Laboratories that make up culture media, buffers and reagents in bulk need a reusable 5-litre screw-cap media bottle that protects light-sensitive contents. It is filled, sterilised with its closure loosened, stored for months, poured from by hand, machine-washed and used again. The contents may neither take anything up from the bottle nor lose anything through its wall. Users must see the level without opening it, and the last drop must not run down the outside.

Customers already own caps, dispensers and filters for GL45 necks, so the neck and the closure must both interchange with these. We sell smaller bottles with the same neck.

We are a laboratory-ware maker. We buy from plastics and rubber moulders, machinists and sheet-metal shops. Our own works presses, blows, draws, grinds, anneals and decorates glass.

| Item | Target or limit |
|---|---|
| Yearly volume | 10,000 |
| Works cost | 25 euros at most |
| Capacity | 5000 mL, with at least 5% more to the brim |
| Closed height; width | 370 mm; 210 mm at most (steriliser shelf) |
| Empty mass | 1.8 kg at most |
| Neck | GL45, DIN 168: 45 × 4 mm, right hand, one start; bore 30 mm; 24 mm free below the rim |
| Steam | 121 °C, 15 minutes, venting with the closure half a turn loose |
| Cold store | −30 °C, liquids that do not freeze |
| Sudden temperature difference | 60 K |
| Light, 300 to 450 nm | 10% passed at most |
| Level scale | 1000 to 4000 mL, every 500 mL, within 5% |
| Closure | Off within 3 turns; 2 N m to open, 3.5 N m to close at most |
| Leakage | None in 24 hours upside down |
| Pouring | No run down the outside |
| Stability | Stands on a 10° slope, full or empty |
| Washing | Water, ethanol, dilute bleach |

The designer's answer:

**What the bottle has to survive**

1. **Handling is the main load.** Five litres of water and a 1.54 kg bottle make 6.54 kg, or 64 N. The worst case is a user holding the full bottle level by the neck alone. There is no pressure case as long as the closure is half a turn loose when the bottle is heated; forgetting to loosen it makes one.

2. **Heat shock and purity choose the wall material.** A blown plastic bottle would be lighter and cheaper, but plastic takes up some contents and lets vapour through over months. Ordinary soda-lime glass is tight, but a 60 K shock on a restrained surface gives E·α·ΔT/(1−ν) = 72,000 × 9e-6 × 60/0.78 = 50 MPa. Borosilicate glass 3.3 gives 64,000 × 3.3e-6 × 60/0.8 = 16 MPa. I choose borosilicate, which is just as tight.

3. **The light barrier is an amber stain fired into the outside.** An opaque coat would hide the level. Glass coloured right through would need its own melt for about 15 tonnes a year, which the cost aim does not allow. The stain also leaves plain glass against the contents. Mouth and thread stay masked; the cap's skirt covers them.

**Five litres under a 30 mm mouth**

4. **The body is 185.8 mm across at its widest.** A 160 mm body holding just 5.25 L would stand about 385 mm high, over the limit. A 210 mm body would fit, but 500 mL would then be only 15.4 mm of height, and the base would be harder to hold. Here 500 mL is about 20.5 mm. Brimful, the bottle holds about 5.5 L.

5. **The wall is 3.5 mm and the base 6 mm.** With a 5 mm wall, some 135,000 mm² of wall and shoulder would gain 135,000 × 1.5 × 0.00223 = 450 g, taking the bottle to about 2 kg. The 34 mm heel and 20 mm knuckle radii let the glass blow evenly and leave no sharp corner to crack in a shock. The shoulder is at 45°, so it drains upside down in a washer.

6. **The base is pushed up 5 mm in the middle.** The bottle therefore stands on a ring about 112 mm across and does not rock on a bulge. Even with its centre of mass at half height it would tip only at atan(56/167) = 18.5°.

7. **The neck carries the level-held bottle.** Under the collar it is 43 mm outside and 30 mm inside, with a section modulus of about 5,950 mm³. With the centre of mass about 180 mm away, the stress is 64 × 180/5,950 = 1.9 MPa, against the 7 MPa commonly allowed for this glass under lasting load. The collar gives the fingers a stop and carries the preform during blowing.

8. **The scale sits on the straight wall.** Seven lines start 54 mm above the bench and follow every 20.5 mm, joined by an upright. Each is printed in white enamel, and drawn as a bead 0.25 mm high. A 4500 mL line would fall within 2 mm of the knuckle's curve, so I stop at 4000. Beside the scale, the same enamel carries a warning, because a bottle heated with its cap tight can burst: "Loosen cap half a turn before heating. Tighten only when cool." The lettering is flat print, which the model does not draw.

**Sealing on glass that is never ground**

9. **A flexible lip seals, and a flat seat stops the cap.** A rubber liner would be another part to buy and another material in contact with the contents. A flat plastic seat alone would depend on a perfectly level rim. So the cap has a thin lip 30.8 mm across that enters the 30 mm bore, and a land that lands on the rim.

10. **The lip's 0.4 mm a side is a budget.** Glass scatter takes 0.15 mm and moulding scatter 0.08 mm. Shrinkage down to −40 °C, 10 K past the brief, takes 15.4 × 0.00015 × 60 = 0.14 mm. That leaves 0.03 mm at the worst, before the set that PP takes when squeezed for months; this must be measured and covered. The lip is 0.55 mm thick at its shoulder so that it bends. I estimate its pressure at 2.3 N/mm, which drags with 2.3 × 94 × 0.25 × 15 = 0.8 N m.

11. **The lip is short, so that half a turn vents.** It reaches 1.4 mm below the rim. Half a turn lifts the cap 2 mm, and I allow 0.5 mm for it to sink through the thread's play. The tip then stands 0.1 mm above the rim, beside a mouth rounded to 1 mm: √(0.85² + 1.1²) − 1 = 0.39 mm of gap.

12. **Thread engagement is 10 mm, or 2.5 turns.** The lead is 4/(π × 45) = 0.028, far below the friction between plastic and glass, so the cap does not unwind itself.

**The last drop**

13. **A separate ring makes the pouring edge.** A glass rim formed hot is rounded, and liquid clings round it; a sharp glass edge would need grinding and would chip. The ring snaps under a 38 mm lip bead. Its dish starts level with the rim and rises 0.7 mm to a 0.4 mm edge.

14. **The ring must stay inside the cap's thread.** Fitted, it is 41.1 mm across, less than the neck's 42 mm thread root, which the cap's crests have to clear. Its top is 2.3 mm below the cap's ceiling.

15. **Cap and ring are medical-grade polypropylene (PP).** It bears steam, ethanol and dilute bleach, and it flexes enough for lip and snap. Whether it gives anything off to the contents in storage is still to be tested. Both parts also fit our smaller bottles, which spreads the mould cost.

**Making**

- Bottle: blown in a split mould with a threaded neck ring; annealed, stained, printed and fired. This asks for a round body, large radii and a coarse thread. The mouth stays as fire-polished.
- Cap: injection moulded on an unscrewing core. The thread runs out at the ceiling, and the lip is drafted on both faces.
- Ring: injection moulded with no undercut, gated on its foot, away from the pouring edge.
- Bought in: both mouldings, from a plastics moulder. There are no screws, liners or glue.

**Assembly**

1. Inspect, wash and dry the finished bottle.
2. Press the ring down over the lip, edge up, until it snaps.
3. Screw the cap on until the rim meets the seat.
4. Leak-test samples upside down, then pack singly.

**Check against the brief**

| Target | Verdict |
|---|---|
| 10,000 a year | Not shown: blowing and moulding both suit it, but their output must be worked out |
| Cost | Not costed; served by the stain, the unground mouth, the cap without a liner and the shared mouldings; to be priced against 25 euros before release |
| Capacity | Met: about 5.5 L to the brim, 10% over against 5% |
| Height, width | Met: 333.5 and 185.8 mm, against 370 and 210 |
| Empty mass | Met: 1.54 kg against 1.8 |
| GL45 neck | Met: 45 × 4, bore 30; the collar reaches 45 mm across 24 mm below the rim. Interchange is to be tried both ways with customers' closures and necks, as our ring stands 0.7 mm above the rim |
| Steam and venting | To be tested: 0.39 mm gap nominally, perhaps 0.16 mm in a tight, hot pair |
| −30 °C | To be tested after long storage; on paper the loosest lip still touches at −40 °C only if it has set by less than 0.03 mm |
| 60 K shock | To be tested |
| Light | To be tested on stained samples |
| Scale | Within about 1% as drawn; to be tested on blown glass |
| Turns | Met: 2.5 against 3 |
| Torque | To be tested; estimated 1.6 N m to open, 2.8 N m to close. The tightest pair adds 0.8 × 0.23/0.4 = 0.46 N m, so opening misses 2 N m at 2.06: the lip must be thinner |
| Leakage, pouring | To be tested |
| 10° slope | Met: above 18° |
| Washing | Glass and PP bear all three; stain and enamel are to be tested over repeated washes |

**Trade-offs and open points**

- The cap is the only vent. Heated while tight, the bottle can burst, and a lip squeezed hot takes a set. The warning printed beside the scale tells the user to loosen the cap first, but nothing in the bottle prevents the mistake. This stays open until the cap has a vent that opens under pressure.
- The ring's snap is shallow: about 0.15 mm stays hooked once it is stretched. It loses its grip near 110 °C and tightens again on cooling. The loosest pair may unhook sooner, and is then kept in place only by its weight under the cap. The catch must be made deeper before release.
- There is no handle, so a full bottle needs two hands.
- The scale has no 5000 mL line, so a full fill must be measured elsewhere.

design.py (build123d, millimetres) builds the pieces and their assembly, and ends with product, the parts list, where each made piece names the folder of its shop programs. Its other words: bodies: what moves as one, the first standing still; joins: how the copies of a body hold; joints: a tree, each at 0 in the pose drawn; holds_by: the pair that keeps a setting, or hand, or load; stops: copies that meet at the end of a range; order: each copy with the way it comes from, and how far; show: about six seconds of the product at work; comes_out: pulls right out; yearly: how many are made in a year; spec: the ratings, loads, sizes and flows of such a product; fills: oil, gas, sand, potting or vacuum in a vessel, not drawn.

FILE: design.py
"""Amber borosilicate media bottle, 5000 mL, with a GL45 screw cap and a pouring ring."""
from math import radians, tan

from build123d import *


# GL45 (DIN 168): right hand, one start; neck and cap are drawn plain at one diameter
THREAD_R, PITCH, ROOT_R, BORE_R = 22.5, 4, 21, 15
THREAD_TOP, THREAD_END = 6, 17.5  # below the rim
TURNS = 2.5  # from the seat until the thread is free

# Bottle
RIM_Z = 328.5  # 24 clear above the collar, for any GL45 cap
FOOT_R, HEEL = 90, 34  # the wall leans out a little from the heel to the knuckle
BODY_R, KNUCKLE_Z, KNUCKLE = 93, 207.5, 20
FLARE_R, FLARE_BLEND = 26.5, 12  # where the 45 degree shoulder meets the flare of the neck
NECK_R, NECK_Z, NECK_BLEND = 21.5, 293.5, 10
COLLAR_R, COLLAR_Z, COLLAR_UNDER, COLLAR_OVER = 24.5, 302.5, 2, 3.5
WALL, BASE = 3.5, 6
STAND_R, PUSH_R, PUSH_UP, PUSH_BLEND = 53, 36, 5, 18  # hollow of the base
LIP_R, GROOVE_R = 19, 18.3  # lip bead, and the groove for the ring
LIP_H, LEDGE = 1.4, 3.3  # below the rim: where the bead turns in at 45 degrees, and the ledge for the ring
MOUTH, LIP_EDGE, GROOVE_BLEND = 1, 0.5, 0.8  # radii of the fire-polished mouth, of the bead's top and in the groove

# Graduation: the levels at which the inside holds 1000 to 4000 mL, every 500 mL
MARKS, MARK_Z, MARK_STEP, MARK_ARC = 7, 54, 20.5, 25
MARK_R, MARK_RISE = 0.9, 0.25
UPRIGHT_R, MARK_END = 0.95, 0.8  # radii of the bead that joins them, and of their ends

# Cap (GL45: 54 x 25)
CAP_R, CAP_H, FLANGE_H = 27, 25, 5.5
SKIRT_R, TOP_EDGE, DRAFT = 25, 0.8, 1
RIBS, RIB_R, RIB_CIRCLE, RIB_H = 40, 1.4, 24.5, 19.3
CAP_DEPTH, ENTRY_R, LEAD_IN = 23, 23.5, 0.6
SEAT_R, SEAT_W, SEAT_H = 17.4, 1.1, 3  # the land that stops and seals on the rim
SEAL_DROP, SEAL_LEAD = 3.9, 0.5  # sealing lip, drafted on both faces: its shoulder below the ceiling, and the taper beyond
SEAL_T, SEAL_TIP, SEAL_BLEND = 0.55, 0.3, 0.5  # its thickness at shoulder and tip, thin so that it flexes, and the shoulder's radius
SQUEEZE = 0.4  # a side over the bore: it takes up the scatter of glass (0.15) and PP (0.08) and the shrink at -40 C (0.14)
ROOT_FILLET = 0.5  # where lip and seat meet the ceiling

# Pouring ring: it passes inside the crests of the cap's thread
RING_R, EDGE_R, EDGE_RISE, EDGE_LAND = 19.45, 20.3, 0.7, 0.4
FOOT_W, RING_LEAD, RING_FLARE = 0.5, 1.3, 1.4  # width of its foot, and heights of its lead-in and its flare
STRETCH, CATCH = 0.25, 0.4  # a side: how much it is stretched on the lip bead, and how far it hooks under it

CAP_Z = RIM_Z + SEAT_H - CAP_DEPTH
LEDGE_Z = RIM_Z - LEDGE
RING_H = LEDGE + EDGE_RISE
LEAN = tan(radians(DRAFT))
FLARE_Z = KNUCKLE_Z + BODY_R - FLARE_R
MITRE = WALL * tan(radians(22.5))  # keeps the wall even round the shoulder's corners
CAP_THREAD_Z = RIM_Z - THREAD_TOP - TURNS * PITCH - CAP_Z  # from here it runs out at the ceiling, so that its core unscrews
LEVELS = [MARK_Z + k * MARK_STEP for k in range(MARKS)]

# The glass from the middle of the base up to the rim, as (r, z) or (r, z, corner radius)
OUTSIDE = [
    (0, PUSH_UP), (PUSH_R, PUSH_UP, PUSH_BLEND), (STAND_R, 0, PUSH_BLEND), (FOOT_R, 0, HEEL),  # base
    (BODY_R, KNUCKLE_Z, KNUCKLE), (FLARE_R, FLARE_Z, FLARE_BLEND), (NECK_R, NECK_Z, NECK_BLEND),  # shoulder
    (NECK_R, COLLAR_Z - COLLAR_UNDER, 1), (COLLAR_R, COLLAR_Z, 1), (ROOT_R, COLLAR_Z + COLLAR_OVER, 2),  # collar
    (ROOT_R, RIM_Z - THREAD_END - PITCH / 2, 1), (THREAD_R, RIM_Z - THREAD_END), (THREAD_R, RIM_Z - THREAD_TOP),  # thread
    (ROOT_R, RIM_Z - THREAD_TOP + THREAD_R - ROOT_R, 1), (ROOT_R, LEDGE_Z, 0.5),  # ledge
    (GROOVE_R, LEDGE_Z, GROOVE_BLEND), (GROOVE_R, RIM_Z - LIP_H - LIP_R + GROOVE_R, GROOVE_BLEND),  # groove
    (LIP_R, RIM_Z - LIP_H, GROOVE_BLEND), (LIP_R, RIM_Z, LIP_EDGE),  # lip bead
]
INSIDE = [
    (0, PUSH_UP + BASE), (PUSH_R, PUSH_UP + BASE, PUSH_BLEND), (STAND_R, BASE, PUSH_BLEND), (FOOT_R - WALL, BASE, HEEL - WALL),
    (BODY_R - WALL, KNUCKLE_Z - MITRE, KNUCKLE - WALL), (FLARE_R - WALL, FLARE_Z - MITRE, FLARE_BLEND + WALL),
    (BORE_R, NECK_Z, NECK_BLEND + WALL), (BORE_R, RIM_Z, MOUTH),
]


def profile(points):
    """Draws a polygon through (r, z) or (r, z, corner radius) in the open sketch."""
    Polygon(*[p[:2] for p in points], align=None)
    for r, z, radius in (p for p in points if len(p) == 3):
        fillet(vertices().sort_by_distance((r, z))[0], radius)


def wall_r(z):
    """Outside radius of the straight wall."""
    return FOOT_R + (BODY_R - FOOT_R) * z / KNUCKLE_Z


def make_bottle():
    front = Plane.XZ.rotated((0, 0, -90))
    beads = [(wall_r(z) + MARK_RISE - MARK_R, z) for z in LEVELS]
    low, high = (Vector(0, -r, z) for r, z in (beads[0], beads[-1]))
    # scale lines, and the upright that joins them
    with BuildPart() as lines:
        with BuildSketch(front), Locations(*beads):
            Circle(MARK_R)
        revolve(axis=Axis.Z, revolution_arc=MARK_ARC)
        fillet(faces().filter_by(GeomType.PLANE).edges(), MARK_END)
    with BuildPart() as upright:
        with Locations(Plane((low + high) / 2, z_dir=high - low)):
            Cylinder(UPRIGHT_R, (high - low).length + 2 * UPRIGHT_R)
        fillet(edges().filter_by(GeomType.CIRCLE), MARK_END)
    with BuildPart() as bottle:
        with BuildSketch(Plane.XZ):
            profile(OUTSIDE + INSIDE[::-1])
        revolve(axis=Axis.Z)
        add([lines.part, upright.part])
    return bottle.part


def make_cap():
    shoulder_z, seal_r = CAP_DEPTH - SEAL_DROP, BORE_R + SQUEEZE
    with BuildPart() as rib:
        with BuildSketch(Plane.XZ):
            profile([(0, 0), (RIB_R, 0), (RIB_R - LEAN * RIB_H, RIB_H, 0.9), (0, RIB_H)])
        revolve(axis=Axis.Z)
    with BuildPart() as cap:
        with BuildSketch(Plane.XZ):
            # shell, from the ceiling round the flange to the top
            profile([(0, CAP_DEPTH), (THREAD_R, CAP_DEPTH, 0.8), (THREAD_R, CAP_THREAD_Z),
                     (ENTRY_R - LEAN * CAP_THREAD_Z, CAP_THREAD_Z - 1, 1), (ENTRY_R, LEAD_IN), (ENTRY_R + LEAD_IN, 0), (CAP_R, 0),
                     (CAP_R - LEAN * FLANGE_H, FLANGE_H, 0.4), (SKIRT_R, FLANGE_H, 0.4),
                     (SKIRT_R - LEAN * (CAP_H - FLANGE_H), CAP_H, TOP_EDGE), (0, CAP_H)])
            # seat
            with Locations((SEAT_R, CAP_DEPTH - SEAT_H / 2)):
                Trapezoid(SEAT_W, SEAT_H, 87, rotation=180)
            # sealing lip: it thickens all the way from its tip to its root
            profile([(seal_r - SEAL_T - LEAN * (SEAL_DROP + SEAL_LEAD), CAP_DEPTH), (seal_r - SEAL_T, shoulder_z - SEAL_LEAD),
                     (seal_r - SEAL_T + SEAL_TIP, shoulder_z - SEAL_LEAD), (seal_r, shoulder_z, SEAL_BLEND),
                     (seal_r + LEAN * SEAL_DROP, CAP_DEPTH)])
            roots = vertices().filter_by_position(Axis.Y, CAP_DEPTH - 0.01, CAP_DEPTH + 0.01)
            fillet(roots.filter_by_position(Axis.X, 1, SEAT_R + SEAT_W), ROOT_FILLET)
        revolve(axis=Axis.Z)
        with Locations((0, 0, FLANGE_H)), PolarLocations(RIB_CIRCLE, RIBS):
            add(rib.part)
    return cap.part


def make_ring():
    catch_z, bore_r, foot_r = LEDGE - LIP_H, LIP_R - STRETCH, RING_R - LEAN * RING_H
    with BuildPart() as ring:
        with BuildSketch(Plane.XZ):
            profile([(foot_r - FOOT_W, 0), (foot_r, 0), (RING_R, RING_H - RING_FLARE, 1.5),  # foot and band
                     (EDGE_R, RING_H - EDGE_LAND), (EDGE_R, RING_H), (EDGE_R - EDGE_LAND, RING_H),  # pouring edge
                     (bore_r + LEAN * LIP_H, LEDGE), (bore_r, catch_z),  # dish, which starts level with the rim, and bore
                     (LIP_R - CATCH, catch_z - CATCH + STRETCH), (LIP_R - CATCH, RING_LEAD)])  # 45 degree catch: it holds the foot down
        revolve(axis=Axis.Z)
    return ring.part


if __name__ == "__main__":
    assembly = Compound(children=[
        Location((0, 0, 0)) * make_bottle(),  # Bottle-1
        Location((0, 0, LEDGE_Z)) * make_ring(),  # Pouring ring-1
        Location((0, 0, CAP_Z)) * make_cap(),  # Cap-1
    ])

GL45 = {"d": 2 * THREAD_R, "pitch": PITCH}
NECK_THREADS = [{"male": True, **GL45, "from": [0, 0, RIM_Z - THREAD_END], "to": [0, 0, RIM_Z - THREAD_TOP]}]
CAP_THREADS = [{"male": False, **GL45, "from": [0, 0, CAP_THREAD_Z], "to": [0, 0, CAP_DEPTH]}]
FREE, VENT = 360 * TURNS, 180
BLUE = "#2540dc plastic"
TURN_CAP = {"joint": "cap", "grip": "Cap-1", "at": [RIB_CIRCLE + RIB_R, 0, CAP_Z + CAP_H / 2], "hold": "Bottle-1",
            "by": [["Cap-1", "Bottle-1"]], "source": "lip drag worked; torque on the seat as usual for a 45 mm cap"}
LIFT = {"mate": "bench", "from": 0, "to": 100, "grip": "Bottle-1", "at": [NECK_R, 0, NECK_Z], "source": "worked"}
# N mm against degrees: the seat holds for the first 10, then the lip rubs in the bore, less and less until it leaves the mouth at 95
OPENING = [[0, 1600], [10, 1200], [45, 850], [95, 20], [VENT, 10]]
CLOSING = [[VENT, 10], [95, 20], [45, 850], [10, 1200], [0, 2800]]

product = {
    "name": "Amber media bottle 5000 mL, GL45",
    "yearly": 10000,
    "pieces": {
        "Bottle": {"folder": "bottle", "material": "borosilicate glass 3.3", "finish": "#8f3604 glass", "threads": NECK_THREADS},
        "Pouring ring": {"folder": "ring", "material": "PP medical", "finish": BLUE},
        "Cap": {"folder": "cap", "material": "PP medical", "finish": BLUE, "threads": CAP_THREADS},
    },
    "bodies": {"bottle": ["Bottle-1", "Pouring ring-1"], "cap": ["Cap-1"]},
    "joins": [["Pouring ring-1", "Bottle-1", "snap"]],
    "joints": [{"name": "cap", "type": "screw", "on": "bottle", "moves": "cap", "at": [0, 0, RIM_Z], "axis": [0, 0, 1],
                "pitch": PITCH, "range": [0, FREE], "comes_out": True, "holds_by": ["Cap-1", "Bottle-1"]}],
    "stops": [{"joint": "cap", "at": 0, "between": ["Cap-1", "Bottle-1"]}],
    "order": [{"put": ["Bottle-1"]},
              {"put": ["Pouring ring-1"], "from": [0, 0, 1], "travel": 10},
              {"put": ["Cap-1"], "from": [0, 0, 1], "travel": 25}],
    "show": [{"move": {"cap": FREE}, "seconds": 3}, {"move": {"cap": 0}, "seconds": 3}],
    "fills": [{"in": "Bottle-1", "of": "water", "litres": 5}],  # its rated load; it is sold empty
    "spec": {
        "size": [2 * BODY_R, 2 * BODY_R, CAP_Z + CAP_H],
        "grams": 6540,  # as given here, with the 5 L under fills; 1540 empty
        "mates": [["Bottle-1", "GL45 neck"], ["Cap-1", "GL45 cap"]],
        "wetted": ["Bottle-1", "Cap-1", "Pouring ring-1"],
        "meets": ["water", "ethanol", "bleach", "autoclave"],
        "range_c": [-40, 140],  # heated only with the cap slack, and tightened when cool: it is no pressure vessel
        # the vent leads past the lip and down the clearance of the thread, which is drawn plain
        "flows": [{"of": "air", "bar": 0, "in": [0, 0, NECK_Z], "out": [ENTRY_R - 1, 0, CAP_Z + 1], "open": {"cap": VENT}, "shut": {"cap": 0}}],
        "acts": [
            {"act": "screw cap open", **TURN_CAP, "from": 0, "to": FREE, "curve": [*OPENING, [FREE, 10]]},
            {"act": "screw cap close", **TURN_CAP, "from": FREE, "to": 0, "curve": [[FREE, 10], *CLOSING]},
            {"act": "slacken the cap to vent", **TURN_CAP, "from": 0, "to": VENT, "curve": OPENING},
            {"act": "lift", **LIFT, "by": ["weight"], "curve": [[0, 15], [100, 15]]},
            {"act": "lift when full, to carry or pour", **LIFT, "by": ["weight", "5 L of liquid"], "curve": [[0, 64], [100, 64]]},
        ],
    },
}
